**Kick-off: 5-inch FPV quadcopter frame kit for training fleets**

A group of public technical colleges is tendering for frames for its drone-pilot and technician courses. Trainees build the aircraft, fly freestyle exercises and crash often. We will bid a bare frame kit, 500 a year. The colleges supply motors, propellers, electronics, cameras and battery.

What it must carry:
- Four motors, M3 holes on 16 to 19 mm circles, each pulling up to 15 N, with 127 mm propellers. Blades keep 4 mm from each other and from the body.
- A board stack up to 16 mm tall, on the 30.5 or 20 mm M3 pattern.
- A 19 mm flight camera, occasionally 20 mm, held by M2 side screws and tilting up to 40°.
- A video transmitter up to 30 x 30 mm, M2 on 20 mm centres, with an SMA socket or an aerial on a 3.6 mm stem. Also a T-shaped receiver aerial in a tube just under 4 mm.
- A battery up to 250 g on a 15 mm strap, and an action camera up to 160 g, tilted up 20 to 30°.

Ready to fly, the aircraft weighs about 750 g. The frame may weigh 180 g. Without propellers, aerials, battery and action camera it must fit a case compartment of 260 x 200 x 65 mm.

Whatever breaks at a rotor must be replaceable in the field without lifting the boards, using one size of hex key for our screws. Trainees' wiring is not always tidy, so a chafed motor lead should not lie on a conducting surface. Flying is outdoors, often into wet grass.

Factory cost should stay under €60 a kit, and the commonest crash spare should be cheap enough to throw away.

We have machining, turning, sheet metal, moulding, cutting, several kinds of printing and finishing in house or nearby, casting partners, and stockists for metals, composites, plastics, rubber and fixings.

The designer's answer:

**What the loads are**

Four motors at 15 N lift 60 N against 7.4 N of weight, so everything on board can feel about 8 g. The battery then presses with 0.25 × 9.81 × 8 ≈ 20 N and the action camera with 13 N. Crashes are harder and cannot be bounded, so I decide what breaks first.

**1. Rotors: wide rather than square**

I put the motors 180 mm apart across and 135 mm fore and aft, a 225 mm diagonal. The 127 mm discs clear each other by 8 mm.
- A square layout on the same diagonal has 159 mm spacing. Its discs reach to 16 mm from the centre line, into a body about 40 mm wide at blade height.
- A square of 180 mm clears the body but adds 45 mm of length. The frame becomes 219 mm long and misses the 200 mm case.

**2. Four loose arms, with the arm as the crash fuse**

A one-piece base is lighter in screws, but one broken corner scraps it and the boards must come off. I use four identical arms, two of them turned over, clamped between a 3 mm bottom plate and a 2 mm middle plate.

Each root is forked by a 3.4 mm slot at 45°, which runs past the inner clamp screw and ends at the stack screw. With plain holes, the stack screw would have to come out. With the slot, the standoff screw and side screw come out, the other two are slackened, and the arm slides away under the boards.

**3. Laminate: cost, insulation and mass decide**

- Carbon laminate is much stiffer, but costs several times as much and conducts under the motor leads.
- Glass-epoxy insulates, but the frame holds about 64 cm³ of laminate. At 0.45 g/cm³ more than phenolic, that adds 29 g and takes 162 g to about 191 g, over the limit.
- Phenolic laminate insulates, is light and makes a cheap spare. I use it for arms and plates.

The price is flexibility. An arm is 5 mm thick and 9 mm wide at the waist. The worst section is in the flare towards the root, 57 mm from the motor, where it is about 9.5 mm wide: 15 × 57 / (9.5 × 5²/6) ≈ 22 MPa. That is comfortable against the laminate's bending strength of about 100 MPa. Deflection is not: with a modulus of 7 GPa, 15 × 82³ / (3 × 7,000 × 94) ≈ 4.2 mm, nearer 3.5 mm with the flare. A 6 mm arm would give about 2 mm for some 10 g more. I keep 5 mm while the mass is only an estimate.

**4. Holding the roots**

Thrust levers each root about the middle plate's edge, 82 mm from the motor. The inner screw, 16.4 mm further in, sees up to 15 × 82 / 16.4 = 75 N, shared with the stack screw. M3 screws into steel press nuts take this, at 15 MPa in the thread. Neighbouring roots meet with a 0.1 mm gap, and one screw on each side sits in half-round notches of two arms and keys them.

**5. A box for the electronics**

Six 25 mm standoffs carry a 2 mm top plate. The stack screws stand 23 mm above the middle plate, or 21.5 mm above the press nuts, enough for 16 mm of boards and locknuts. For 20 mm boards, longer screws replace the four inner ones.

At the nose, two more standoffs would leave the flight camera exposed and still need a bracket. Instead, two 6 mm sides in aluminium 7075 guard the camera and tie bottom plate to top plate. One profile serves left and right. They stand 21.2 mm apart; two 1 mm PET shims bring this to 19.2 mm, and leaving one out admits a 20 mm camera. The buyer's M2 x 10 on a 0.5 mm washer enters the camera by 2.5 mm, and its friction holds the tilt.

**6. Battery and action camera on top**

The battery lies on a 2 mm rubber pad that keeps it off the screw heads, with slots for the strap. The weakest section is in the 51 mm middle bay, 18 mm behind the front standoffs, where windows and a lead hole leave 16 mm of width. All the load there gives 20 × 18 × 33/51 = 233 N·mm, about 22 MPa.

The action camera sits on a 25° foam wedge, on its own small plate 2.5 mm above the top plate. A strap can pass through that gap.

**7. Soft feet and tail fittings**

Moulded TPU guards snap onto the motor pads. Their 4.6 mm soles fill the 4.65 mm between arm and ground. At 2,000 a year a plain two-part mould is reasonable.

The tail fittings number 500 each, which does not pay for six moulds, so they are powder-printed in PA12. All but the stem holder, which goes under two deck screws, grip the 5 mm standoffs with slit collars, 4.8 mm across, and need no screws. The side guards also carry the video transmitter 8 mm above the middle plate. An antenna shelf takes the SMA socket. Two loose holders take the other aerials; the forked one replaces the tail bridge.

**Leads**

Motor leads run along the arms into the open sides of the centre bay. There they cross the side screws' nuts and can rub on the four middle standoffs, and trainees may leave off the sleeving. So this metal has covers that stay on the frame, for about 1.6 g:
- The side guards' upper collars reach from 8.6 to 24 mm up the rear two standoffs. Collars of 6 mm would steady the guards as well, but leave 10 mm of each standoff bare. A 0.6 mm gap keeps them off the sprung collars below.
- Silicone tubes cover the front two standoffs.
- Printed caps cover the side nuts and the screw ends, which stand 0.5 mm proud. The caps rise 1.3 mm above the nuts, and a board wider than 34 mm needs that much room beneath. Inside, they clear the screw ends by only 0.2 mm. Laminate 2% thin uses that up and a screw could push its cap off. Stock sheet varies by more, so the caps need a deeper room, and this fit is to be tested.
 The camera lead passes the notch in the middle plate's front edge. The bottom and middle plates have 2.2 mm tie holes.

**Making**

- Routed phenolic laminate: arms (5 mm), bottom plate (3 mm), middle, top and camera plates (2 mm). A disc cutter notches the arm edges.
- Milled and black anodised against wet grass: cage sides.
- Laser cut: PET shims, rubber pad.
- Routed foam: wedge.
- Injection moulded TPU: tip guards.
- Powder-printed PA12: two side guards, tail bridge, antenna shelf, forked holder, stem holder, two nut caps.
- Bought: standoffs, silicone tube for two of them, spacers, cone washers, ten press nuts, and M3 button-head screws with threadlocking patches, all with 2 mm sockets.

**Assembly**

1. Press the nuts into the middle plate. Hang the bottom plate on the four inner screws, slack.
2. Slide in each arm; fit its standoff and screw.
3. Drive the side and stack screws, then tighten crosswise.
4. Fit the tail standoffs. Push the silicone tubes onto the front standoffs and glue the caps over the side nuts. Push on side guards, bridge and shelf.
5. Hang the cage sides under the top plate by their rear screws and stick in the shims. Lower this group and screw it down, then screw the cage feet from below.
6. Add spacers, camera plate, washers and long screws.
7. Stick on wedge and pad; push on the tip guards. Pack the two loose holders.

**Check against the brief**

- Blade clearance, 4 mm: met. 8 mm between discs and 6.4 mm to the tail bridge's collar; arm flex takes roughly 1 to 1.5 mm of this.
- Case: met at 229 x 174 x 57 mm in 260 x 200 x 65 mm, or about 182 mm long with the forked holder fitted.
- Mass, 180 g: estimated at 162 g, to be weighed.
- Thrust: met in the arm, at 22 of 100 MPa; the edge of the 2 mm middle plate, which backs the roots, is to be load tested. The 3.5 to 4 mm of flex is the main weakness; controller tuning must be flight tested.
- Crashes: a 100 N knock at a motor gives about 144 MPa, which I expect to break the arm. That is the accepted fuse, but the same knock puts 100 × 98.4/16.4 = 600 N on the middle plate's 2 mm edge. If that breaks first, the boards must come off, so its strength has to be worked out and the plate thickened as needed.
- Battery: met, about 22 of 100 MPa in the top plate, at most twice that at the lead hole; the 15 mm strap passes the 16 mm slots.
- Action camera: met at 25°. Its 13 N gives 13 × 45.5/4 = 148 N·mm, about 12 of 100 MPa on the 18 mm of width beside the camera plate's window.
- Motor and transmitter patterns: met, with slots from 16 to 19 mm circles and M2 holes 20 mm apart; a 30 mm board clears the side guards' spines by 0.5 mm.
- Board stack, 16 mm: met on the 30.5 mm pattern: 21.5 − 16 = 5.5 mm is left for 4 mm locknuts, but only 4.2 mm over the nut caps, where thick laminate or deeper caps may call for thin nuts. On the 20 mm pattern the buyer must add M3 x 30 screws; they stand 18.5 mm above the press nuts, which leaves room for thin nuts only. Missed there for a full 16 mm of boards if the lowest is wider than 34 mm and has to be lifted 1.3 mm over the nut caps: 1.2 mm is left for the nuts. M3 x 35 screws cut to 33 mm would leave 4.2 mm.
- Flight camera width: met, with 19.2 mm between the shims and 20.2 mm with one left out.
- Flight camera tilt, 40°: laid out for 45° at the front pivot and slot, to be tested with the camera. The rear hole allows only 30°, a shortfall there until the top plate's nose is cut back.
- Aerials: seats provided; grip to be tested. The stem holder's level sleeve points at the battery, so a stem fits there only with the battery off. The stem holder will creep under its washers, so those screws are only snugged and rely on their patches. Its holes need metal bushes, which aren't in the model yet.
- Field repair with one key: met for our screws, 2 mm throughout.
- Insulation: met on arms, plates, middle standoffs and side nuts. Missed on the other screws, chiefly those under and between the boards, and on the cage, which a slack front lead can reach. Missed too on the tail standoffs, which stay bare for 1.8 mm between bridge and shelf, and for more with the forked holder. Leads need sleeving there, and trainees may leave it off. Before release, covers for the screws have to be worked out with the buyer's boards and spacers, for the tail standoffs tubes, and for the cage a coat or skin that outlasts crashes, with their mass and price. The model lacks all three.
- Wet grass: to be tested, since phenolic laminate takes up water at its cut edges, which need sealing. The blackened steel press nuts will rust and need plating.
- Cost: not costed, so neither the €60 nor a throwaway arm is shown; both need prices before the bid. Phenolic laminate, shared arm and cage profiles, mould-free tail parts and bought hardware serve it.

design.py (build123d, millimetres) builds the pieces and their assembly, and ends with product, the parts list, where each made piece names the folder of its shop programs. Its other words: joins: how the copies of a body hold; order: each copy with the way it comes from, and how far; beside: lies by the product; carries: the load of its use; yearly: how many are made in a year; spec: the ratings, loads, sizes and flows of such a product.

FILE: design.py
"""5-inch freestyle FPV quadcopter frame kit, sold bare: the nose points to -y."""

import math

from build123d import *


# The kit has no moving joint: motors, boards and camera are the buyer's, and it carries their standard faces.

# Hardware
M3, M3_PITCH = 3, 0.5
M3_CLEAR, M2_CLEAR = 3.2, 2.2
HEAD_D, HEAD_H, HEAD_RIM, HEAD_CROWN_R = 5.7, 1.65, 0.25, 3  # ISO 7380 M3
HEAD_FLAT_D, SOCKET_AF, SOCKET_DEPTH = 2.5, 2, 1.1
HEAD_CLEAR = 6.2
NUT_D, NUT_H = 6.3, 1.5  # M3 broaching nut for laminate
NUT_HOLE_D, NUT_SHANK_H = 4.2, 1.8
NUT_SHANK_D = 4.28  # its knurl, 4.7 over the crests, broaches the hole and takes the screw's torque; drawn plain

# Thicknesses and levels; the frame stands on its lower screw heads
BOTTOM_T, ARM_T, PLATE_T = 3, 5, 2
PAD_T = 2  # keeps the battery off the screw heads
STANDOFF_D, STANDOFF_L = 5, 25  # the diameter is that over the knurl
KNURL_END, KNURL_DEPTH, KNURL_TEETH, KNURL_ROWS = 1, 0.2, 12, 14
SPACER_D, SPACER_H = 6.5, 2.5
WASHER_D, WASHER_TOP_D, WASHER_H, WASHER_RIM = 7, 6, 3, 1.5
SLEEVE_D, SLEEVE_BORE, SLEEVE_L = 6.35, 4.76, 24.5  # silicone tube, 3/16 x 1/4 inch, which stretches over the knurl
CAP_D, CAP_H, CAP_BORE, CAP_ROOM = 8.8, 2.8, 6.5, 2.2  # over a side nut and its screw's end
EDGE_BREAK = 0.3
BOTTOM_Z = HEAD_H
ARM_Z = BOTTOM_Z + BOTTOM_T
MIDDLE_Z = ARM_Z + ARM_T
BAY_Z = MIDDLE_Z + PLATE_T
TOP_Z = BAY_Z + STANDOFF_L
DECK_Z = TOP_Z + PLATE_T
CAMERA_PLATE_Z = DECK_Z + SPACER_H
SEAT_Z = CAMERA_PLATE_Z + PLATE_T

# Screw places in plan, right-hand side
MOTOR = (90, 67.5)
STACK_PITCH = 30.5  # standard flight controller pattern, M3
SMALL_STACK_PITCH = 20  # standard small pattern, M3; for its boards, longer screws take the place of the four inner ones
STACK = (STACK_PITCH / 2, STACK_PITCH / 2)
INNER = (SMALL_STACK_PITCH / 2, SMALL_STACK_PITCH / 2)
SIDE = (21.5, 0)
POST = (15, 25.5)
FRONT_POST = (POST[0], -POST[1])
TAIL_POST = (16, 72.5)
CAGE_T = 6
CAMERA_WIDTH, CAMERA_PLAY = 19, 0.2  # standard micro camera
SHIM_T = 1  # one a side; one is left out for a 20 mm camera
CAGE_X = (CAMERA_WIDTH + CAMERA_PLAY + CAGE_T) / 2 + SHIM_T
NOSE = (CAGE_X, -71)
CAGE_REAR = (CAGE_X, -51)
TRANSMITTER_Y, TRANSMITTER_PITCH = 48, 20  # standard mini pattern, M2; boards to 30 x 30 lie on the side guards' bosses
TRANSMITTER_SCREWS = [(TRANSMITTER_PITCH / 2, TRANSMITTER_Y + s * TRANSMITTER_PITCH / 2) for s in (-1, 1)]
WIRE_HOLE_D = 9

# Arm: x runs out along the arm from the motor centre. Outlines are corners (x, y, radius).
ARM_ANGLE = 35.5
ARM_WAIST = 9
ROOT_GAP = 0.1  # between neighbouring roots
MOTOR_BORE = 8
MOTOR_CIRCLES = (16, 19)  # standard M3 patterns of 22xx and 23xx motors
PAD_SIDE = [(-7.5, 13, 4.5), (0, 11, 14), (8.5, 13.5, 6), (15, 8, 14), (26, 4.5, 5.5)]
ARM_SIDE = [(-57, ARM_WAIST / 2, 130), (-21.5, ARM_WAIST / 2, 26), *PAD_SIDE]
ARM_ROOT = [  # in plan; mitred to meet its neighbours inside the clamp
    (21, 27.5, 6), (15.5, 31.5, 4), (10.5, 28.5, 4), (10.5, 20, 4), (ROOT_GAP / 2, 15.5, 1), (ROOT_GAP / 2, 6, 1),
    (6, ROOT_GAP / 2, 1), (25.5, ROOT_GAP / 2, 0.5), (26, 12, 3)]
ROOT_SLOT_L, ROOT_SLOT_W, ROOT_PRONG_R = 25, 3.4, 1  # the forked root slides past the inner and the stack screw, and backs their nuts
ROOT_SLOT_ANGLE = 45  # in plan, along the diagonal of both stack patterns
TIP_WINDOW = [(8, 0, 2), (12.5, 5, 1.5), (21.5, 1.5, 1.5)]
NOTCH_D, NOTCH_H, NOTCH_DEPTH = 8, 1.6, 0.6  # at half the thickness of the pad's edge, for the guard's barbs
NOTCH_FLANKS = (PAD_SIDE[1:3], PAD_SIDE[3:5])

# Tip guard, z = 0 at the arm's underside
GUARD_WALL, GUARD_TOP, GUARD_FLOOR, GUARD_START = 1.8, 4.2, 4.6, -0.5
GUARD_RIM, GUARD_MOUTH = 0.5, 0.2  # chamfers on the wall's top, outside and inside
GUARD_DRAFT, GUARD_END_DRAFT = 1, 3
GUARD_BARB = 0.5  # on a 14 degree lead-in, which stays pressed on the edge above the notch; the soft wall peels off by hand
GUARD_SOLE_W, GUARD_SOLE_END, GUARD_SKID_ANGLE, GUARD_FLANK_ANGLE = 20.5, 18, 19, 45
GUARD_WINDOW_X, GUARD_WINDOW_D = 14, 5
GUARD_BORE = 6  # under the motor's shaft

# Plates: the right half of each outline, from nose to tail
BOTTOM_OUTLINE = [
    (0, -70.5, 22), (19.5, -78.5, 4.5), (15, -50, 90), (19, -27, 20), (25.5, -13, 6), (25, 0, 40), (25.5, 13, 6),
    (18.5, 31.5, 4.5), (10.5, 29.5, 4), (8, 20, 5)]
BOTTOM_SLOT = [(3.5, -66.5, 1.5), (6.5, -66.5, 1.5), (10.5, -62, 3), (10.5, -45, 3), (3.5, -45, 3)]
BOTTOM_WINDOW = [(4.5, -40, 3), (4.5, -18.5, 3)]
BOTTOM_TIE_HOLES = [(8, -22), (8, -33.5)]
MIDDLE_OUTLINE = [
    (9.5, -15.5, 5), (10.5, -29.5, 4), (18.5, -31, 4.5), (26.5, -13, 6), (26, 0, 40), (26.5, 13, 6), (20.5, 25, 12),
    (20, 36.5, 6), (15.5, 43.5, 10), (15.5, 56.5, 10), (20, 63, 5), (20, 76.5, 4), (12, 76.5, 3.5), (7, 68, 5)]
MIDDLE_WINDOW = [(0, 17.5, 1.5), (3.5, 20, 2), (3.5, 36.5, 2), (0, 39.5, 1.5)]
MIDDLE_SLOT_AT, MIDDLE_SLOT_SIZE = (4, 54), (15, 4.5)
MIDDLE_TIE_HOLE = (8.5, 21.5)
TOP_OUTLINE = [
    (0, -62.5, 11), (12, -75, 3), (17.5, -75, 3.5), (18.5, -50, 150), (18.5, -23, 25), (14.5, -7, 50), (15, 17.5, 12), (19, 23, 4),
    (19, 28, 4), (15.5, 33, 10), (15, 55, 100), (15.5, 66, 8), (19.5, 70, 3.5), (19.5, 76.5, 3.5), (12.5, 76, 4), (8, 73.5, 8)]
TOP_WINDOW = [(3, -20, 1.5), (9.5, -20, 1.5), (9, 0, 1.5), (3, -9, 3)]
TOP_NOSE_WINDOW = [(7.5, -59, 3), (9, -29, 3)]
TOP_LEAD_HOLE_Y = -7.5
DECK_WINDOWS = [  # through both top plate and pad
    [(3, 3.5, 1.5), (10, 13, 6), (9.5, 26.5, 3), (3, 24, 3.5)],
    [(2.5, 60.5, 4), (9.5, 51.5, 1.5), (9.5, 69.5, 1.5), (2.5, 68.5, 1.5)]]
STRAP_SLOT_AT, STRAP_SLOT_SIZE = (8, 42), (16, 3.5)  # for a 15 mm strap
PAD_OUTLINE = [(0, -9.5, 3.5), (15.5, 11.5, 2), (16, 27, 30), (15, 53, 100), (15, 70.5, 0.5), (8, 74, 8)]
PAD_NOTCH_D = 7
CAMERA_PLATE_OUTLINE = [
    (10, -65.5, 2), (10, -75, 3.5), (17.5, -75, 3.5), (17.5, -68, 4), (16.5, -64.5, 6), (16.5, -33, 8), (19, -28, 4), (19, -21.5, 3.5),
    (11.5, -21.5, 3.5), (10, -31, 3)]
CAMERA_PLATE_WINDOW = [(7.5, -59, 3), (7.5, -40, 3)]

# Cage side: corners (y, height above the bottom plate, radius)
CAGE_H = TOP_Z - ARM_Z
CAGE_RAIL = CAGE_H - 4
CAGE_OUTLINE = [
    (-75.5, 0, 0.5), (-68, 0, 0.5), (-67.5, 4, 8), (-65, 10.5, 3), (-59.5, 12, 3), (-59.5, 21, 10), (-57, CAGE_RAIL, 2),
    (-47.5, CAGE_RAIL, 1), (-47.5, CAGE_H, 1), (-74.5, CAGE_H, 0.5), (-80, 15, 44)]
CAGE_WINDOWS = [
    [(-75.5, 3.5, 1.5), (-69.5, 3.5, 1.5), (-66.5, 13.5, 1.5), (-73.5, 9.5, 6)],
    [(-76.5, 10, 1.5), (-73, 13, 4), (-68.5, 14, 1.5), (-68.5, 20, 1.5), (-76.5, 20, 1.5)],
    [(-76, 21.5, 1.5), (-68, 22, 1.5), (-66.5, CAGE_RAIL, 1.5), (-74, CAGE_RAIL, 1.5)],
    [(-65.5, 23, 1.5), (-61.5, 23.5, 1.5), (-58, 30, 1.5), (-65, 30, 1.5)]]
CAGE_TAP_DEPTH = 6  # through rails and foot
CAGE_FOOT_Y, CAGE_FOOT_L, CAGE_FOOT_H = -71.5, 7, 2  # rounded in plan
SHIM_OUTLINE = [(-69, 14, 2), (-64.5, 12, 3), (-60, 12.5, 2), (-60, 23, 1.5), (-69, 22.5, 1.5)]
# The camera takes one M2 x 10 screw a side, on a 0.5 washer: it passes side and shim, and enters the camera by 2.5
CAMERA_PIVOT = (-66.5, 20)  # here, and anywhere along the slot, the camera tilts from 0 to 45 degrees
CAMERA_REAR_HOLE = (-62.5, 20.5)  # sets the lens further back; the top plate ends the tilt at 30 degrees
CAMERA_SLOT_R, CAMERA_SLOT_ARC = 5.5, 45
CAMERA_SLOT_W = 2.6  # wide enough for the window cutter

# Action camera wedge: corners (y, height above the camera plate, radius)
WEDGE_W, WEDGE_ANGLE = 32, 25
WEDGE_FRONT, WEDGE_HEEL, WEDGE_LIP, WEDGE_BACK = -65.5, -42.5, -38.5, -34
WEDGE_CREST, WEDGE_LIP_H = 15, 9.5
WEDGE_HEEL_H = WEDGE_CREST - (WEDGE_HEEL - WEDGE_FRONT) * math.tan(math.radians(WEDGE_ANGLE))
WEDGE_OUTLINE = [
    (WEDGE_FRONT, 0, 0), (WEDGE_BACK, 0, 0), (WEDGE_BACK, WEDGE_LIP_H, 2), (WEDGE_LIP, WEDGE_LIP_H, 2),
    (WEDGE_HEEL, WEDGE_HEEL_H, 4.5), (WEDGE_FRONT, WEDGE_CREST, 2.5)]

# Prints of the rear bay, in plan; heights are whole layers
COLLAR_D, LEAD_IN = 8.5, 0.4
# A gripping collar is slit on its hidden side and has an oval bore, so that half of it is a spring: about 6 N, at 0.7% strain
COLLAR_GRIP = STANDOFF_D - 0.2
COLLAR_SPRING_T, COLLAR_SLIT = 1.1, 0.6  # nylon bends where TPU would stretch
COLLAR_PLAY = 0.1  # opposite the spring, for the standoffs' spacing
COLLAR_SLIP = STANDOFF_D + 0.4
FRONT_SPRING, REAR_SPRING, OUTER_SPRING = (-70, 165), (55, 185), (20, 145)  # bearings of a right-hand collar's spring and slit
SKIRT_H, SKIRT_WALL = 8, 2
SKIRT_LINE = [(17, 26.5), (12, 52), (18, 71.5)]
SKIRT_TOP_COLLAR = (SKIRT_H + COLLAR_SLIT, 24)  # from and to, above the middle plate; clear of the sprung collar below
SKIRT_SPINE_SIZE, SKIRT_SPINE_Y = (6, 4), 5  # joins the two collars behind the standoff
SKIRT_RIB_AT, SKIRT_RIB_SIZE = (14.5, 42), (3.5, 1.5, 5)
SKIRT_BOSS_D, SKIRT_BOSS_WEB = 4.4, 3  # inside the wall and as high, for the video transmitter
BRIDGE_H, BRIDGE_BAR_T, BRIDGE_BAR_H = 8.6, 3, 5.2
SHELF_H, SHELF_T, SHELF_COLLAR_D = 6.6, 2.5, 8
SHELF_EDGE, SHELF_CHEEK_W, SHELF_LEAN = 19, 5, 25
SMA_D, SMA_AT, SMA_SEAT_D = 6.5, (5.2, 2.6), 11  # standard SMA bulkhead socket; y and z on the plate's front face

# Forked holder for a T aerial: the eyes lie on y = 0, at the tail standoffs' spacing
FORK_AT, FORK_TURN = (53, -120), 1
FORK_H = 7
FORK_PRONG = [(12, -23, 0.5), (19.5, -23, 0.5), (19, -2.5, 0.5), (13, -3.5, 0.5), (9.5, -6, 0.5), (8, -10, 0.5), (12, -14, 0.5)]
FORK_BORE_D, FORK_BORE_Y = 4, -18.5
FORK_TILT, FORK_EYE_D, FORK_EYE_TOP, FORK_EYE_H, FORK_BAR_T = 12, 7.5, 8, 5.5, 4.5
FORK_SEAT_D = COLLAR_D + 0.5  # under each eye, for the side guard's collar
FORK_BAR = [(7.5, -9.5, 0.5), (18, -3, 0.5), (14, 0.5, 0), (10.5, -3.5, 3)]

# Stem holder for a video aerial: the eyes lie on y = 0
HOLDER_AT, HOLDER_TURN = (-31.5, -130), -3.5
HOLDER_H = 6.2
HOLDER_OUTLINE = [(14.5, -6, 6), (19, -1, 3), (17, 3, 2.5), (13.5, 2.5, 3), (11, 1, 5)]
CLIP_D, CLIP_SLIT, CLIP_BLEND = 6.5, 2, 1
STEM_D = 3.6  # standard RG402 stem
CLIP_BORE = STEM_D + 0.4
CLIP_GRIP, CLIP_OVAL, CLIP_GRIP_L = STEM_D - 0.15, STEM_D + 0.3, 4  # each sleeve pinches the stem at its free end
STEM_AT, STEM_LEAN, STEM_L = (-5.5, -3.5), 7, 14
LEAD_CLIP_AT, LEAD_CLIP_L, LEAD_CLIP_ROOT_D = (3, -13, 2.5), 15, 7.2

STANDING, HANGING = (Align.CENTER, Align.CENTER, Align.MIN), (Align.CENTER, Align.CENTER, Align.MAX)


def outline(corners):
    """A face through corners (x, y, radius)."""
    with BuildSketch() as sketch:
        with BuildLine():
            FilletPolyline([c[:2] for c in corners], radius=[c[2] for c in corners], close=True)
        make_face()
    face = sketch.face()
    return face if face.normal_at().Z > 0 else -face


def left(corners):
    return [(-x, *rest) for x, *rest in corners]


def whole(half):
    """Both halves of an outline that is symmetric about x = 0."""
    return half + [c for c in left(half)[::-1] if c[0]]


def below(side):
    return [(x, -y, r) for x, y, r in side[::-1] if y]


def pair(*places):
    return [(s * x, y) for x, y in places for s in (1, -1)]


def four(place):
    return pair(place, (place[0], -place[1]))


def upright(places, z):
    return [Location((x, y, z)) for x, y in places]


def inverted(places, z):
    return [Location((x, y, z), (180, 0, 0)) for x, y in places]


def on_arm(place):
    """A place in plan, in the coordinates of the rear right arm."""
    p = (Vector(*place[:2]) - Vector(*MOTOR)).rotate(Axis.Z, -ARM_ANGLE)
    return (p.X, p.Y, *place[2:])


def motor_slots(width):
    inner, outer = (d / 2 for d in MOTOR_CIRCLES)
    with BuildSketch() as sketch:
        with PolarLocations((inner + outer) / 2, 4, start_angle=45):
            SlotCenterToCenter(outer - inner, width)
    return sketch.sketch


def notch_centres(depth):
    """Centres of the four discs that reach so deep into the pad's edge."""
    places = []
    for a, b in NOTCH_FLANKS:
        a, b = Vector(*a[:2]), Vector(*b[:2])
        centre = (a + b) / 2 + (b - a).normalized().rotate(Axis.Z, 90) * (NOTCH_D / 2 - depth)
        places += [(centre.X, centre.Y), (centre.X, -centre.Y)]
    return places


def deck_windows():
    with BuildSketch() as sketch:
        for window in DECK_WINDOWS:
            add([outline(window), outline(left(window))])
        with Locations(pair(STRAP_SLOT_AT)):
            SlotOverall(*STRAP_SLOT_SIZE, rotation=90)
    return sketch.sketch


def make_arm():
    """To change one, its standoff screw and the side screw come out and the inner and the stack screw are slackened; the stack stays."""
    with BuildPart() as arm:
        with BuildSketch() as plan:
            add(outline([*map(on_arm, ARM_ROOT), *below(ARM_SIDE)[::-1], *ARM_SIDE[::-1]]))
            with Locations(on_arm(STACK)), PolarLocations(ROOT_SLOT_L / 2, 1, start_angle=180 + ROOT_SLOT_ANGLE - ARM_ANGLE):
                SlotCenterToCenter(ROOT_SLOT_L, ROOT_SLOT_W, mode=Mode.SUBTRACT)
            fillet(plan.vertices(Select.LAST).sort_by(Axis.X)[:2], ROOT_PRONG_R)
            add(outline(TIP_WINDOW + below(TIP_WINDOW)), mode=Mode.SUBTRACT)
            add(motor_slots(M3_CLEAR), mode=Mode.SUBTRACT)
            Circle(MOTOR_BORE / 2, mode=Mode.SUBTRACT)
        extrude(amount=ARM_T)
        with Locations([on_arm(p) for p in (POST, SIDE)]):
            Hole(M3_CLEAR / 2)
        with Locations(upright(notch_centres(NOTCH_DEPTH), ARM_T / 2)):
            Cylinder(NOTCH_D / 2, NOTCH_H, mode=Mode.SUBTRACT)
    return arm.part


def make_bottom_plate():
    with BuildPart() as plate:
        with BuildSketch():
            add(outline(whole(BOTTOM_OUTLINE)))
            add([outline(BOTTOM_SLOT), outline(left(BOTTOM_SLOT)), outline(whole(BOTTOM_WINDOW))], mode=Mode.SUBTRACT)
            Circle(WIRE_HOLE_D / 2, mode=Mode.SUBTRACT)
        extrude(amount=BOTTOM_T)
        with Locations(four(INNER) + four(POST) + pair(SIDE, NOSE)):
            Hole(M3_CLEAR / 2)
        with Locations(four(STACK)):  # room for the stack screws' heads, which bear on the arms
            Hole(HEAD_CLEAR / 2)
        with Locations(pair(*BOTTOM_TIE_HOLES)):
            Hole(M2_CLEAR / 2)
    return plate.part


NUT_PLACES = four(STACK) + four(INNER) + pair(SIDE)


def make_middle_plate():
    with BuildPart() as plate:
        with BuildSketch():
            add(outline(whole(MIDDLE_OUTLINE)))
            add(outline(whole(MIDDLE_WINDOW)), mode=Mode.SUBTRACT)
            with Locations(pair(MIDDLE_SLOT_AT)):
                SlotOverall(*MIDDLE_SLOT_SIZE, rotation=90, mode=Mode.SUBTRACT)
            Circle(WIRE_HOLE_D / 2, mode=Mode.SUBTRACT)
        extrude(amount=PLATE_T)
        with Locations(NUT_PLACES):
            Hole(NUT_HOLE_D / 2)
        with Locations(four(POST) + pair(TAIL_POST)):
            Hole(M3_CLEAR / 2)
        with Locations(pair(MIDDLE_TIE_HOLE, *TRANSMITTER_SCREWS)):
            Hole(M2_CLEAR / 2)
    return plate.part


def make_top_plate():
    with BuildPart() as plate:
        with BuildSketch():
            add(outline(whole(TOP_OUTLINE)))
            add([outline(TOP_WINDOW), outline(left(TOP_WINDOW)), outline(whole(TOP_NOSE_WINDOW))], mode=Mode.SUBTRACT)
            add(deck_windows(), mode=Mode.SUBTRACT)
        extrude(amount=PLATE_T)
        with Locations(four(POST) + pair(TAIL_POST, NOSE, CAGE_REAR)):
            Hole(M3_CLEAR / 2)
        with Locations((0, TOP_LEAD_HOLE_Y)):
            Hole(M3_CLEAR / 2)
    return plate.part


def make_camera_plate():
    with BuildPart() as plate:
        with BuildSketch():
            add(outline(whole(CAMERA_PLATE_OUTLINE)))
            add(outline(whole(CAMERA_PLATE_WINDOW)), mode=Mode.SUBTRACT)
        extrude(amount=PLATE_T)
        with Locations(pair(NOSE, FRONT_POST)):
            Hole(M3_CLEAR / 2)
    return plate.part


def make_battery_pad():
    with BuildPart() as pad:
        with BuildSketch():
            add(outline(whole(PAD_OUTLINE)))
            add(deck_windows(), mode=Mode.SUBTRACT)
            with Locations(pair(POST, TAIL_POST)):
                Circle(PAD_NOTCH_D / 2, mode=Mode.SUBTRACT)
        extrude(amount=PAD_T)
    return pad.part


def cage_profile():
    with BuildSketch() as sketch:
        add(outline(CAGE_OUTLINE))
        add([outline(window) for window in CAGE_WINDOWS], mode=Mode.SUBTRACT)
    return sketch.sketch


def camera_slot():
    with BuildSketch() as sketch:
        with BuildLine(mode=Mode.PRIVATE) as swing:
            CenterArc(CAMERA_REAR_HOLE, CAMERA_SLOT_R, -90, -CAMERA_SLOT_ARC)
        SlotArc(swing.edge(), CAMERA_SLOT_W)
    return sketch.sketch


def cage_foot():
    with BuildSketch() as sketch:
        with Locations((0, CAGE_FOOT_Y)):
            SlotOverall(CAGE_FOOT_L, CAGE_T, rotation=90)
    return sketch.sketch


CAGE_FOOT_TAPS, CAGE_TOP_TAPS = [(0, NOSE[1])], [(0, NOSE[1]), (0, CAGE_REAR[1])]


def make_cage_side():
    """One flat piece serves both sides."""
    with BuildPart() as side:
        extrude(Plane.YZ * cage_profile(), amount=CAGE_T / 2, both=True)
        split(bisect_by=Plane.XY.offset(CAGE_FOOT_H), keep=Keep.TOP)
        extrude(cage_foot(), amount=CAGE_FOOT_H)
        extrude(Plane.YZ * camera_slot(), amount=CAGE_T, both=True, mode=Mode.SUBTRACT)
        with Locations(Plane.YZ), Locations(CAMERA_PIVOT, CAMERA_REAR_HOLE):
            Hole(M2_CLEAR / 2)
        with Locations(inverted(CAGE_FOOT_TAPS, 0) + upright(CAGE_TOP_TAPS, CAGE_H)):
            Hole(M3 / 2, CAGE_TAP_DEPTH)
    return side.part


def make_camera_shim():
    with BuildPart() as shim:
        with BuildSketch():
            add(outline(SHIM_OUTLINE))
            add(camera_slot(), mode=Mode.SUBTRACT)
        extrude(amount=SHIM_T)
        with Locations(CAMERA_PIVOT, CAMERA_REAR_HOLE):
            Hole(M2_CLEAR / 2)
    return shim.part


def make_standoff():
    """Diamond knurled, and threaded M3 right through."""
    crest, root = STANDOFF_D / 2, STANDOFF_D / 2 - KNURL_DEPTH
    row = (STANDOFF_L - 2 * KNURL_END) / KNURL_ROWS
    with BuildPart() as standoff:
        for k in range(KNURL_ROWS + 1):
            with BuildSketch(Plane.XY.offset(KNURL_END + k * row)):
                Polygon(*[Vector(root if (n + k) % 2 else crest, 0).rotate(Axis.Z, 180 * n / KNURL_TEETH) for n in range(2 * KNURL_TEETH)], align=None)
        loft(ruled=True)
        with Locations((0, 0, 0), (0, 0, STANDOFF_L - KNURL_END)):
            Cylinder((crest + root) / 2, KNURL_END, align=STANDING)
        rims = standoff.edges().filter_by(GeomType.CIRCLE).group_by(Axis.Z)
        chamfer(rims[0] + rims[-1], KNURL_DEPTH)
        Hole(M3 / 2)
    return standoff.part


def make_spacer():
    with BuildPart() as spacer:
        Cylinder(SPACER_D / 2, SPACER_H, align=STANDING)
        chamfer(spacer.edges().filter_by(GeomType.CIRCLE), EDGE_BREAK)
        Hole(M3_CLEAR / 2)
    return spacer.part


def make_cone_washer():
    with BuildPart() as washer:
        with BuildSketch(Plane.XZ):
            Polygon((M3_CLEAR / 2, 0), (WASHER_D / 2, 0), (WASHER_D / 2, WASHER_RIM), (WASHER_TOP_D / 2, WASHER_H), (M3_CLEAR / 2, WASHER_H), align=None)
        revolve(axis=Axis.Z)
    return washer.part


def make_standoff_sleeve():
    """Keeps the motor leads off a front standoff."""
    with BuildPart() as sleeve:
        Cylinder(SLEEVE_D / 2, SLEEVE_L, align=STANDING)
        Hole(SLEEVE_BORE / 2)
    return sleeve.part


def make_nut_cap():
    """Keeps the motor leads off a side nut and its screw's end."""
    with BuildPart() as cap:
        Cylinder(CAP_D / 2, CAP_H, align=STANDING)
        Cylinder(CAP_BORE / 2, CAP_ROOM, align=STANDING, mode=Mode.SUBTRACT)
    return cap.part


def make_wedge():
    with BuildPart() as wedge:
        extrude(Plane.YZ * outline(WEDGE_OUTLINE), amount=WEDGE_W / 2, both=True)
    return wedge.part


def pad_section(beyond, z):
    """The outer part of the motor pad's outline, grown by so much, at that height."""
    side = [(*PAD_SIDE[0][:2], 0), *PAD_SIDE[1:]]
    pad = outline(below(side)[::-1] + side[::-1])
    with BuildSketch(Plane.XY.offset(z)) as sketch:
        add(pad)
        offset(amount=beyond, kind=Kind.INTERSECTION)
    return sketch.sketch


GUARD_PARTING = GUARD_TOP - GUARD_RIM
GUARD_SLOPE = math.tan(math.radians(GUARD_DRAFT))


def guard_body():
    """The tip guard's outside, with its skid and flanks."""
    sole = GUARD_WALL - (GUARD_PARTING + GUARD_FLOOR) * GUARD_SLOPE
    sections = [pad_section(sole, -GUARD_FLOOR), pad_section(GUARD_WALL, GUARD_PARTING), pad_section(GUARD_WALL - GUARD_RIM, GUARD_TOP)]
    with BuildPart() as body:
        loft(sections, ruled=True)
        split(bisect_by=Plane((GUARD_START, 0, GUARD_PARTING)).rotated((0, 90 - GUARD_END_DRAFT, 0)), keep=Keep.TOP)
        split(bisect_by=Plane((GUARD_SOLE_END, 0, -GUARD_FLOOR)).rotated((0, -GUARD_SKID_ANGLE, 0)), keep=Keep.TOP)
        for s in (1, -1):
            split(bisect_by=Plane((0, s * GUARD_SOLE_W / 2, -GUARD_FLOOR)).rotated((s * GUARD_FLANK_ANGLE, 0, 0)), keep=Keep.TOP)
    return body.part


def guard_pocket():
    """The room for the pad, less the four barbs."""
    sections = [pad_section(0, 0), pad_section(GUARD_PARTING * GUARD_SLOPE, GUARD_PARTING), pad_section(GUARD_MOUTH, GUARD_TOP)]
    catch, crest = (ARM_T - NOTCH_H) / 2, NOTCH_D / 2 - (NOTCH_DEPTH - GUARD_BARB)
    with BuildPart() as barb:
        with BuildSketch(Plane.XZ):
            Polygon((0, catch - GUARD_BARB), (crest - 2 * GUARD_BARB, catch - GUARD_BARB), (crest, catch + GUARD_BARB), (crest - GUARD_BARB, GUARD_TOP), (0, GUARD_TOP), align=None)
        revolve(axis=Axis.Z)
    with BuildPart() as pocket:
        loft(sections, ruled=True)
        with Locations(notch_centres(NOTCH_DEPTH)):
            add(barb.part, mode=Mode.SUBTRACT)
    return pocket.part


def make_tip_guard():
    """A soft shoe round the outer half of the motor pad. The motor screws' heads pass its floor, so that all four bear on the arm."""
    body, pocket = guard_body(), guard_pocket()
    with BuildPart() as guard:
        add(body)
        add(pocket, mode=Mode.SUBTRACT)
        with BuildSketch():
            add(motor_slots(HEAD_CLEAR))
            Circle(GUARD_BORE / 2)
            with Locations((GUARD_WINDOW_X, 0)):
                Circle(GUARD_WINDOW_D / 2)
        extrude(amount=-GUARD_FLOOR, taper=GUARD_DRAFT, mode=Mode.SUBTRACT)
    return guard.part


def collar_room(d, height, bearings):
    """The oval bore, slit and lead-in of a right-hand collar of diameter d, which goes on with z = 0 first."""
    spring, slit = bearings
    far, near = d / 2 - COLLAR_SPRING_T, STANDOFF_D / 2 + COLLAR_PLAY
    with BuildPart() as room:
        with BuildSketch():
            with PolarLocations((far - near) / 2, 1, start_angle=spring):
                SlotOverall(far + near, COLLAR_GRIP)
            Rectangle(d / 2 + COLLAR_SLIT, COLLAR_SLIT, rotation=slit, align=(Align.MIN, Align.CENTER))
        extrude(amount=height)
        Cone(COLLAR_GRIP / 2 + LEAD_IN, COLLAR_GRIP / 2 - LEAD_IN, 4 * LEAD_IN, align=STANDING)
    return room.part


def make_right_side_guard():
    """A low wall between the middle and the tail standoff. It grips each by one collar; the upper collar steadies it, and keeps the motor leads off the standoff."""
    low, high = SKIRT_TOP_COLLAR
    rooms = {POST: collar_room(COLLAR_D, SKIRT_H, FRONT_SPRING), TAIL_POST: collar_room(COLLAR_D, SKIRT_H, REAR_SPRING)}
    with BuildPart() as skirt:
        with BuildSketch():
            with BuildLine(mode=Mode.PRIVATE) as wall:
                ThreePointArc(SKIRT_LINE)
            SlotArc(wall.edge(), SKIRT_WALL)
            with Locations(POST, TAIL_POST):
                Circle(COLLAR_D / 2)
            with Locations(TRANSMITTER_SCREWS):
                Circle(SKIRT_BOSS_D / 2)
                Rectangle(SKIRT_BOSS_WEB, SKIRT_BOSS_D, align=(Align.MIN, Align.CENTER))
                Circle(M2_CLEAR / 2, mode=Mode.SUBTRACT)
        extrude(amount=SKIRT_H)
        with BuildSketch():
            with Locations((POST[0], POST[1] + SKIRT_SPINE_Y)):
                RectangleRounded(*SKIRT_SPINE_SIZE, 1)
        extrude(amount=high)
        with BuildSketch(Plane.XY.offset(low)):
            with Locations(POST):
                Circle(COLLAR_D / 2)
                Circle(COLLAR_SLIP / 2, mode=Mode.SUBTRACT)
        extrude(amount=high - low)
        with Locations(SKIRT_RIB_AT):
            Box(*SKIRT_RIB_SIZE, align=STANDING)
        for place, room in rooms.items():
            with Locations(place):
                add(room, mode=Mode.SUBTRACT)
    return skirt.part


def make_left_side_guard():
    right = make_right_side_guard()
    with BuildPart() as skirt:
        mirror(right, about=Plane.YZ)
    return skirt.part


EYE = (TAIL_POST[0], 0)


def make_tail_bridge():
    room = collar_room(COLLAR_D, BRIDGE_H, OUTER_SPRING)
    with BuildPart() as bridge:
        Box(EYE[0], BRIDGE_BAR_T, BRIDGE_BAR_H, align=(Align.MIN, Align.CENTER, Align.MIN))
        with Locations(EYE):
            Cylinder(COLLAR_D / 2, BRIDGE_H, align=STANDING)
            add(room, mode=Mode.SUBTRACT)
        mirror(about=Plane.YZ)
    return bridge.part


SMA_FACE = Plane((0, *SMA_AT)).rotated((SHELF_LEAN - 90, 0, 0))


def make_antenna_shelf():
    """A leaning plate behind the tail standoffs: the socket's body points into the bay, above the bridge or the forked holder."""
    room = collar_room(SHELF_COLLAR_D, SHELF_H, FRONT_SPRING)
    lean = math.radians(SHELF_LEAN)
    front = [(SMA_AT[0] + (SMA_AT[1] - z) * math.tan(lean), z) for z in (0, SHELF_H)]
    rear = [(y + SHELF_T / math.cos(lean), z) for y, z in front]
    with BuildPart() as shelf:
        with BuildSketch(Plane.YZ):
            Polygon(front[0], *rear, front[1], align=None)
        extrude(amount=EYE[0])
        with BuildSketch(Plane.YZ.offset(SHELF_EDGE)):
            Polygon((0, 0), rear[0], front[1], (0, SHELF_H), align=None)
        extrude(amount=-SHELF_CHEEK_W)
        with Locations(EYE):
            Cylinder(SHELF_COLLAR_D / 2, SHELF_H, align=STANDING)
            add(room, mode=Mode.SUBTRACT)
        mirror(about=Plane.YZ)
        with Locations(SMA_FACE):
            Cylinder(SMA_SEAT_D / 2, SHELF_T, align=STANDING)
            Hole(SMA_D / 2)
    return shelf.part


FORK_EYE_FACE = Plane((0, 0, FORK_EYE_TOP)).rotated((-FORK_TILT, 0, 0))


def make_forked_holder():
    """For a T aerial. It goes on the tail standoffs in place of the bridge, its eyes seated on the side guards' collars.
    The prongs slope down to the tail, and hold the aerial below the propellers."""
    room = collar_room(FORK_EYE_D, FORK_EYE_H, REAR_SPRING)
    with BuildPart() as fork:
        extrude(outline(FORK_PRONG), amount=FORK_H)
        extrude(FORK_EYE_FACE * outline(whole(FORK_BAR)), amount=-FORK_BAR_T)
        with Locations(FORK_EYE_FACE.offset(-FORK_EYE_H)), Locations(EYE):
            Cylinder(FORK_EYE_D / 2, FORK_EYE_H, align=STANDING)
            Cylinder(FORK_SEAT_D / 2, FORK_H, align=HANGING, mode=Mode.SUBTRACT)
            add(room, mode=Mode.SUBTRACT)
        split(bisect_by=Plane.YZ, keep=Keep.TOP)
        mirror(about=Plane.YZ)
        with Locations(Plane.YZ), Locations((FORK_BORE_Y, FORK_H / 2)):
            Hole(FORK_BORE_D / 2)
    return fork.part


def make_stem_holder():
    """Two slit sleeves: the thin lead passes the slit, and the stem is pushed in from the free end.
    It goes under the two rear cone washers, sleeve to the tail; the deck screws then still enter their standoffs by two diameters."""
    stem = Plane(STEM_AT).rotated((STEM_LEAN, 0, 0)).offset(STEM_L)
    lead = Plane(LEAD_CLIP_AT, x_dir=(1, 0, 0), z_dir=(0, -1, 0))
    root = HOLDER_OUTLINE[0][1] - LEAD_CLIP_AT[1]
    with BuildPart() as holder:
        extrude(outline(whole(HOLDER_OUTLINE)), amount=HOLDER_H)
        with Locations(stem):
            Cylinder(CLIP_D / 2, STEM_L, align=HANGING)
        fillet(holder.edges(Select.NEW).filter_by_position(Axis.Z, HOLDER_H - 0.01, HOLDER_H + 0.01), CLIP_BLEND)
        with Locations(lead):
            Cylinder(CLIP_D / 2, root, align=HANGING)
        with Locations(lead.offset(-root)):
            Cone(LEAD_CLIP_ROOT_D / 2, CLIP_D / 2, 2 * CLIP_BLEND, align=STANDING)
        for mouth, length in ((stem, STEM_L + CLIP_BLEND), (lead, LEAD_CLIP_L)):
            with BuildSketch(mouth):
                SlotOverall(CLIP_OVAL, CLIP_GRIP, rotation=90)
                Rectangle(CLIP_SLIT, CLIP_D, align=(Align.CENTER, Align.MAX))
            extrude(amount=-length, mode=Mode.SUBTRACT)
            with Locations(mouth.offset(-CLIP_GRIP_L)):
                Cylinder(CLIP_BORE / 2, length - CLIP_GRIP_L, align=HANGING, mode=Mode.SUBTRACT)
            with Locations(mouth):
                Cone(CLIP_GRIP / 2 - LEAD_IN, CLIP_GRIP / 2 + LEAD_IN, 4 * LEAD_IN, align=HANGING, mode=Mode.SUBTRACT)
        split(bisect_by=Plane.XY, keep=Keep.TOP)
        with Locations(pair((POST[0], 0))):
            Hole(M3_CLEAR / 2)
    return holder.part


def make_screw(length):
    """ISO 7380 M3 button head screw."""
    crown, rim, tip = (HEAD_FLAT_D / 2, HEAD_H), (HEAD_D / 2, HEAD_RIM), M3 / 2 - EDGE_BREAK
    with BuildPart() as screw:
        with BuildSketch(Plane.XZ):
            with BuildLine():
                Polyline(crown, (0, HEAD_H), (0, -length), (tip, -length), (M3 / 2, EDGE_BREAK - length), (M3 / 2, 0), (HEAD_D / 2, 0), rim)
                RadiusArc(rim, crown, -HEAD_CROWN_R)
            make_face()
        revolve(axis=Axis.Z)
        with BuildSketch(Plane.XY.offset(HEAD_H)):
            RegularPolygon(SOCKET_AF / 2, 6, major_radius=False)
        extrude(amount=-SOCKET_DEPTH, mode=Mode.SUBTRACT)
    return screw.part


def make_press_nut():
    with BuildPart() as nut:
        Cylinder(NUT_D / 2, NUT_H, align=STANDING)
        chamfer(nut.edges().filter_by(GeomType.CIRCLE).sort_by(Axis.Z)[-1], EDGE_BREAK)
        Cylinder(NUT_SHANK_D / 2, NUT_SHANK_H, align=HANGING)
        chamfer(nut.edges().filter_by(GeomType.CIRCLE).sort_by(Axis.Z)[0], EDGE_BREAK)
        Hole(M3 / 2)
    return nut.part


# Rear right, rear left, front right, front left
ARM_HEADINGS = [ARM_ANGLE, 180 - ARM_ANGLE, -ARM_ANGLE, 180 + ARM_ANGLE]
PAD_PLACES = [Location((x, y, ARM_Z), (0, 0, heading)) for (x, y), heading in zip(four(MOTOR), ARM_HEADINGS)]
TURNED_OVER = Location((0, 0, ARM_T), (180, 0, 0))
ARM_PLACES = [PAD_PLACES[0], PAD_PLACES[1] * TURNED_OVER, PAD_PLACES[2] * TURNED_OVER, PAD_PLACES[3]]
WASHER_TOP = SEAT_Z + WASHER_H
SHIM_PLACES = [Location((x, 0, ARM_Z)) * Location(Plane.YZ) for x in (CAGE_X - CAGE_T / 2 - SHIM_T, CAGE_T / 2 - CAGE_X)]
PLATE_SCREWS = inverted(pair(TAIL_POST), MIDDLE_Z) + upright(pair(POST, TAIL_POST), DECK_Z)
CAGE_SCREWS = inverted(pair(NOSE), BOTTOM_Z) + upright(pair(CAGE_REAR), DECK_Z)

if __name__ == "__main__":
    arm, guard, standoff, nut = make_arm(), make_tip_guard(), make_standoff(), make_press_nut()
    cage_side, shim, spacer, washer = make_cage_side(), make_camera_shim(), make_spacer(), make_cone_washer()
    sleeve, cap = make_standoff_sleeve(), make_nut_cap()
    screw = {length: make_screw(length) for length in (6, 8, 12, 14, 16, 22, 30)}
    assembly = Compound(children=[
        Location((0, 0, BOTTOM_Z)) * make_bottom_plate(),  # Bottom plate-1
        *[place * arm for place in ARM_PLACES],  # Arm
        Location((0, 0, MIDDLE_Z)) * make_middle_plate(),  # Middle plate-1
        *[place * nut for place in upright(NUT_PLACES, BAY_Z)],  # Press nut
        *[place * screw[12] for place in inverted(four(INNER) + pair(SIDE), BOTTOM_Z)],  # Arm screw
        *[place * screw[30] for place in inverted(four(STACK), ARM_Z)],  # Stack screw
        *[place * standoff for place in upright(four(POST) + pair(TAIL_POST), BAY_Z)],  # Standoff
        *[place * screw[16] for place in inverted(four(POST), BOTTOM_Z)],  # Standoff screw
        *[place * sleeve for place in upright(pair(FRONT_POST), BAY_Z)],  # Standoff sleeve
        *[place * cap for place in upright(pair(SIDE), BAY_Z)],  # Nut cap
        Location((CAGE_X, 0, ARM_Z)) * cage_side,  # Right cage side-1
        Location((-CAGE_X, 0, ARM_Z)) * cage_side,  # Left cage side-1
        *[place * shim for place in SHIM_PLACES],  # Camera shim
        *[place * screw[6] for place in CAGE_SCREWS],  # Cage screw
        Location((0, 0, BAY_Z)) * make_right_side_guard(),  # Right side guard-1
        Location((0, 0, BAY_Z)) * make_left_side_guard(),  # Left side guard-1
        Location((0, TAIL_POST[1], BAY_Z + SKIRT_H)) * make_tail_bridge(),  # Tail bridge-1
        Location((0, TAIL_POST[1], TOP_Z - SHELF_H)) * make_antenna_shelf(),  # Antenna shelf-1
        Location((0, 0, TOP_Z)) * make_top_plate(),  # Top plate-1
        *[place * screw[8] for place in PLATE_SCREWS],  # Plate screw
        *[place * spacer for place in upright(pair(NOSE, FRONT_POST), DECK_Z)],  # Spacer
        Location((0, 0, CAMERA_PLATE_Z)) * make_camera_plate(),  # Camera plate-1
        *[place * washer for place in upright(pair(NOSE, FRONT_POST), SEAT_Z)],  # Cone washer
        *[place * screw[14] for place in upright(pair(NOSE), WASHER_TOP)],  # Camera plate screw
        *[place * screw[22] for place in upright(pair(FRONT_POST), WASHER_TOP)],  # Deck screw
        Location((0, 0, SEAT_Z)) * make_wedge(),  # Wedge-1
        Location((0, 0, DECK_Z)) * make_battery_pad(),  # Battery pad-1
        *[place * guard for place in PAD_PLACES],  # Tip guard
        Location(FORK_AT, FORK_TURN) * make_forked_holder(),  # Forked holder-1
        Location(HOLDER_AT, HOLDER_TURN) * make_stem_holder(),  # Stem holder-1
    ])


def copies(name, *numbers):
    return [f"{name}-{n}" for n in numbers]


def put(names, way):
    return {"put": names, "from": way, "travel": 60}


def made(folder, material, finish):
    return {"folder": folder, "material": material, "finish": finish}


def bought(name, material, finish, thread=None):
    tapped = {"threads": [{"male": False, "d": M3, "pitch": M3_PITCH, "from": [0, 0, thread[0]], "to": [0, 0, thread[1]]}]} if thread else {}
    return {"bought": name, "material": material, "finish": finish, **tapped}


def gold_screw(length):
    return bought(f"ISO7380 M3x{length}", "bolt steel 23MnB4", "gold")


def arm_way(n):
    heading = math.radians(ROOT_SLOT_ANGLE)
    return [*four((math.cos(heading), math.sin(heading)))[n - 1], 0]


CARBON = "phenolic laminate"
SOFT = "TPU"
PRINT = "PA12"
SHIM_SHEET = "PET"
CAGE_ALLOY, HARDWARE_ALLOY = "aluminium 7075-T6", "aluminium 6061-T6"
CARBON_LOOK, PRINT_LOOK, ANODISED = "#45464e plastic", "#353844 plastic", "black anodised"
UP, DOWN = [0, 0, 1], [0, 0, -1]
THRUST_N = 15  # of one 2207 motor on a 5-inch propeller
BATTERY_N, ACTION_CAMERA_N = 20, 13  # 250 g and 160 g at full thrust, about 8 times their weight
FOUR, TEN = range(1, 5), range(1, 11)

product = {
    "name": "5-inch FPV quadcopter frame kit",
    "yearly": 500,
    "pieces": {
        "Bottom plate": made("bottom_plate", CARBON, CARBON_LOOK),
        "Arm": made("arm", CARBON, CARBON_LOOK),
        "Middle plate": made("middle_plate", CARBON, CARBON_LOOK),
        "Top plate": made("top_plate", CARBON, CARBON_LOOK),
        "Camera plate": made("camera_plate", CARBON, CARBON_LOOK),
        "Right cage side": made("cage_side", CAGE_ALLOY, ANODISED),
        "Left cage side": made("cage_side", CAGE_ALLOY, ANODISED),
        "Camera shim": made("camera_shim", SHIM_SHEET, "black plastic"),
        "Wedge": made("wedge", "foam", "#262628 plastic"),
        "Battery pad": made("battery_pad", "rubber", "#4c4d58 plastic"),
        "Tip guard": made("tip_guard", SOFT, PRINT_LOOK),
        "Right side guard": made("right_side_guard", PRINT, PRINT_LOOK),
        "Left side guard": made("left_side_guard", PRINT, PRINT_LOOK),
        "Tail bridge": made("tail_bridge", PRINT, PRINT_LOOK),
        "Antenna shelf": made("antenna_shelf", PRINT, PRINT_LOOK),
        "Forked holder": made("forked_holder", PRINT, PRINT_LOOK),
        "Stem holder": made("stem_holder", PRINT, PRINT_LOOK),
        "Nut cap": made("nut_cap", PRINT, PRINT_LOOK),
        "Standoff": bought("knurled aluminium standoff M3 x 25, threaded through, 5 over the knurl", HARDWARE_ALLOY, ANODISED, (0, STANDOFF_L)),
        "Spacer": bought("aluminium round spacer M3 x 2.5, plain, outside 6.5", HARDWARE_ALLOY, ANODISED),
        "Cone washer": bought("aluminium cone washer M3, 7 x 3", HARDWARE_ALLOY, ANODISED),
        "Standoff sleeve": bought("silicone tube 3/16 x 1/4 inch, cut to 24.5", "rubber", "black plastic"),
        "Press nut": bought("knurled broaching nut M3 for 2 mm laminate, hole 4.2", "cold-heading steel C10C", "blackened steel", (NUT_H, -NUT_SHANK_H)),
        "Cage screw": gold_screw(6),
        "Plate screw": gold_screw(8),
        "Arm screw": gold_screw(12),
        "Camera plate screw": gold_screw(14),
        "Standoff screw": gold_screw(16),
        "Deck screw": gold_screw(22),
        "Stack screw": gold_screw(30),
    },
    "joins": [
        *[[name, "Middle plate-1", "press"] for name in copies("Press nut", *TEN)],
        *[[f"Tip guard-{n}", f"Arm-{n}", "snap"] for n in FOUR],
        *[["Right side guard-1", post, "press"] for post in copies("Standoff", 1, 5)],
        *[["Left side guard-1", post, "press"] for post in copies("Standoff", 2, 6)],
        *[[fitting, post, "press"] for fitting in ("Tail bridge-1", "Antenna shelf-1") for post in copies("Standoff", 5, 6)],
        *[[f"Standoff sleeve-{n}", f"Standoff-{n + 2}", "press"] for n in (1, 2)],
        *[[name, "Middle plate-1", "glue"] for name in copies("Nut cap", 1, 2)],
        ["Camera shim-1", "Right cage side-1", "glue"],  # self-adhesive film
        ["Camera shim-2", "Left cage side-1", "glue"],  # self-adhesive film
        ["Wedge-1", "Camera plate-1", "glue"],  # self-adhesive film
        ["Battery pad-1", "Top plate-1", "glue"],  # self-adhesive film
    ],
    "order": [
        {"put": ["Middle plate-1"]},
        put(copies("Press nut", *TEN), UP),
        # The bottom plate hangs on the four inner screws; each arm slides in between the plates, led by its slot, until its mitres seat
        put(["Bottom plate-1"], DOWN),
        put(copies("Arm screw", *FOUR), DOWN),
        *[step for n in FOUR for step in (put([f"Arm-{n}"], arm_way(n)), put([f"Standoff-{n}"], UP), put([f"Standoff screw-{n}"], DOWN))],
        put(copies("Arm screw", 5, 6), DOWN),
        put(copies("Stack screw", *FOUR), DOWN),
        *[step for n in (1, 2) for step in (put([f"Standoff-{n + 4}"], UP), put([f"Plate screw-{n}"], DOWN))],
        put(copies("Standoff sleeve", 1, 2) + copies("Nut cap", 1, 2), UP),
        put(["Right side guard-1", "Left side guard-1"], UP),
        put(["Tail bridge-1"], UP),
        put(["Antenna shelf-1"], UP),
        # Each cage side hangs on its rear screw, so that the screw in its foot sets it straight
        {"group": "top plate with cage", "steps": [
            {"put": ["Top plate-1"]},
            put(["Right cage side-1"], DOWN), put(["Cage screw-3"], UP), {**put(["Camera shim-1"], [-1, 0, 0]), "travel": 30},
            put(["Left cage side-1"], DOWN), put(["Cage screw-4"], UP), {"put": ["Camera shim-2"], "path": [[5, 0, 0], [0, 0, -30]]}]},
        put(["@top plate with cage"], UP),
        put(copies("Plate screw", 3, 4, 5, 6), UP),
        put(copies("Cage screw", 1, 2), DOWN),
        put(copies("Spacer", *FOUR), UP),
        put(["Camera plate-1"], UP),
        put(copies("Cone washer", *FOUR), UP),
        put(copies("Camera plate screw", 1, 2) + copies("Deck screw", 1, 2), UP),
        put(["Wedge-1", "Battery pad-1"], UP),
        put(copies("Tip guard", *FOUR), DOWN),
        put(["Forked holder-1", "Stem holder-1"], UP),
    ],
    "beside": ["Forked holder-1", "Stem holder-1"],
    "carries": [{"on": ["Battery pad-1"], "newtons": BATTERY_N}, {"on": ["Wedge-1"], "newtons": ACTION_CAMERA_N}],
    "spec": {
        "grams": 162,
        "mates": [["Middle plate-1", f"holes {STACK_PITCH}"], ["Middle plate-1", f"holes {SMALL_STACK_PITCH}"]],
        "loads": [{"on": f"Arm-{n}", "newtons": THRUST_N, "way": UP, "at": [x, y, MIDDLE_Z]} for n, (x, y) in zip(FOUR, four(MOTOR))],
    },
}
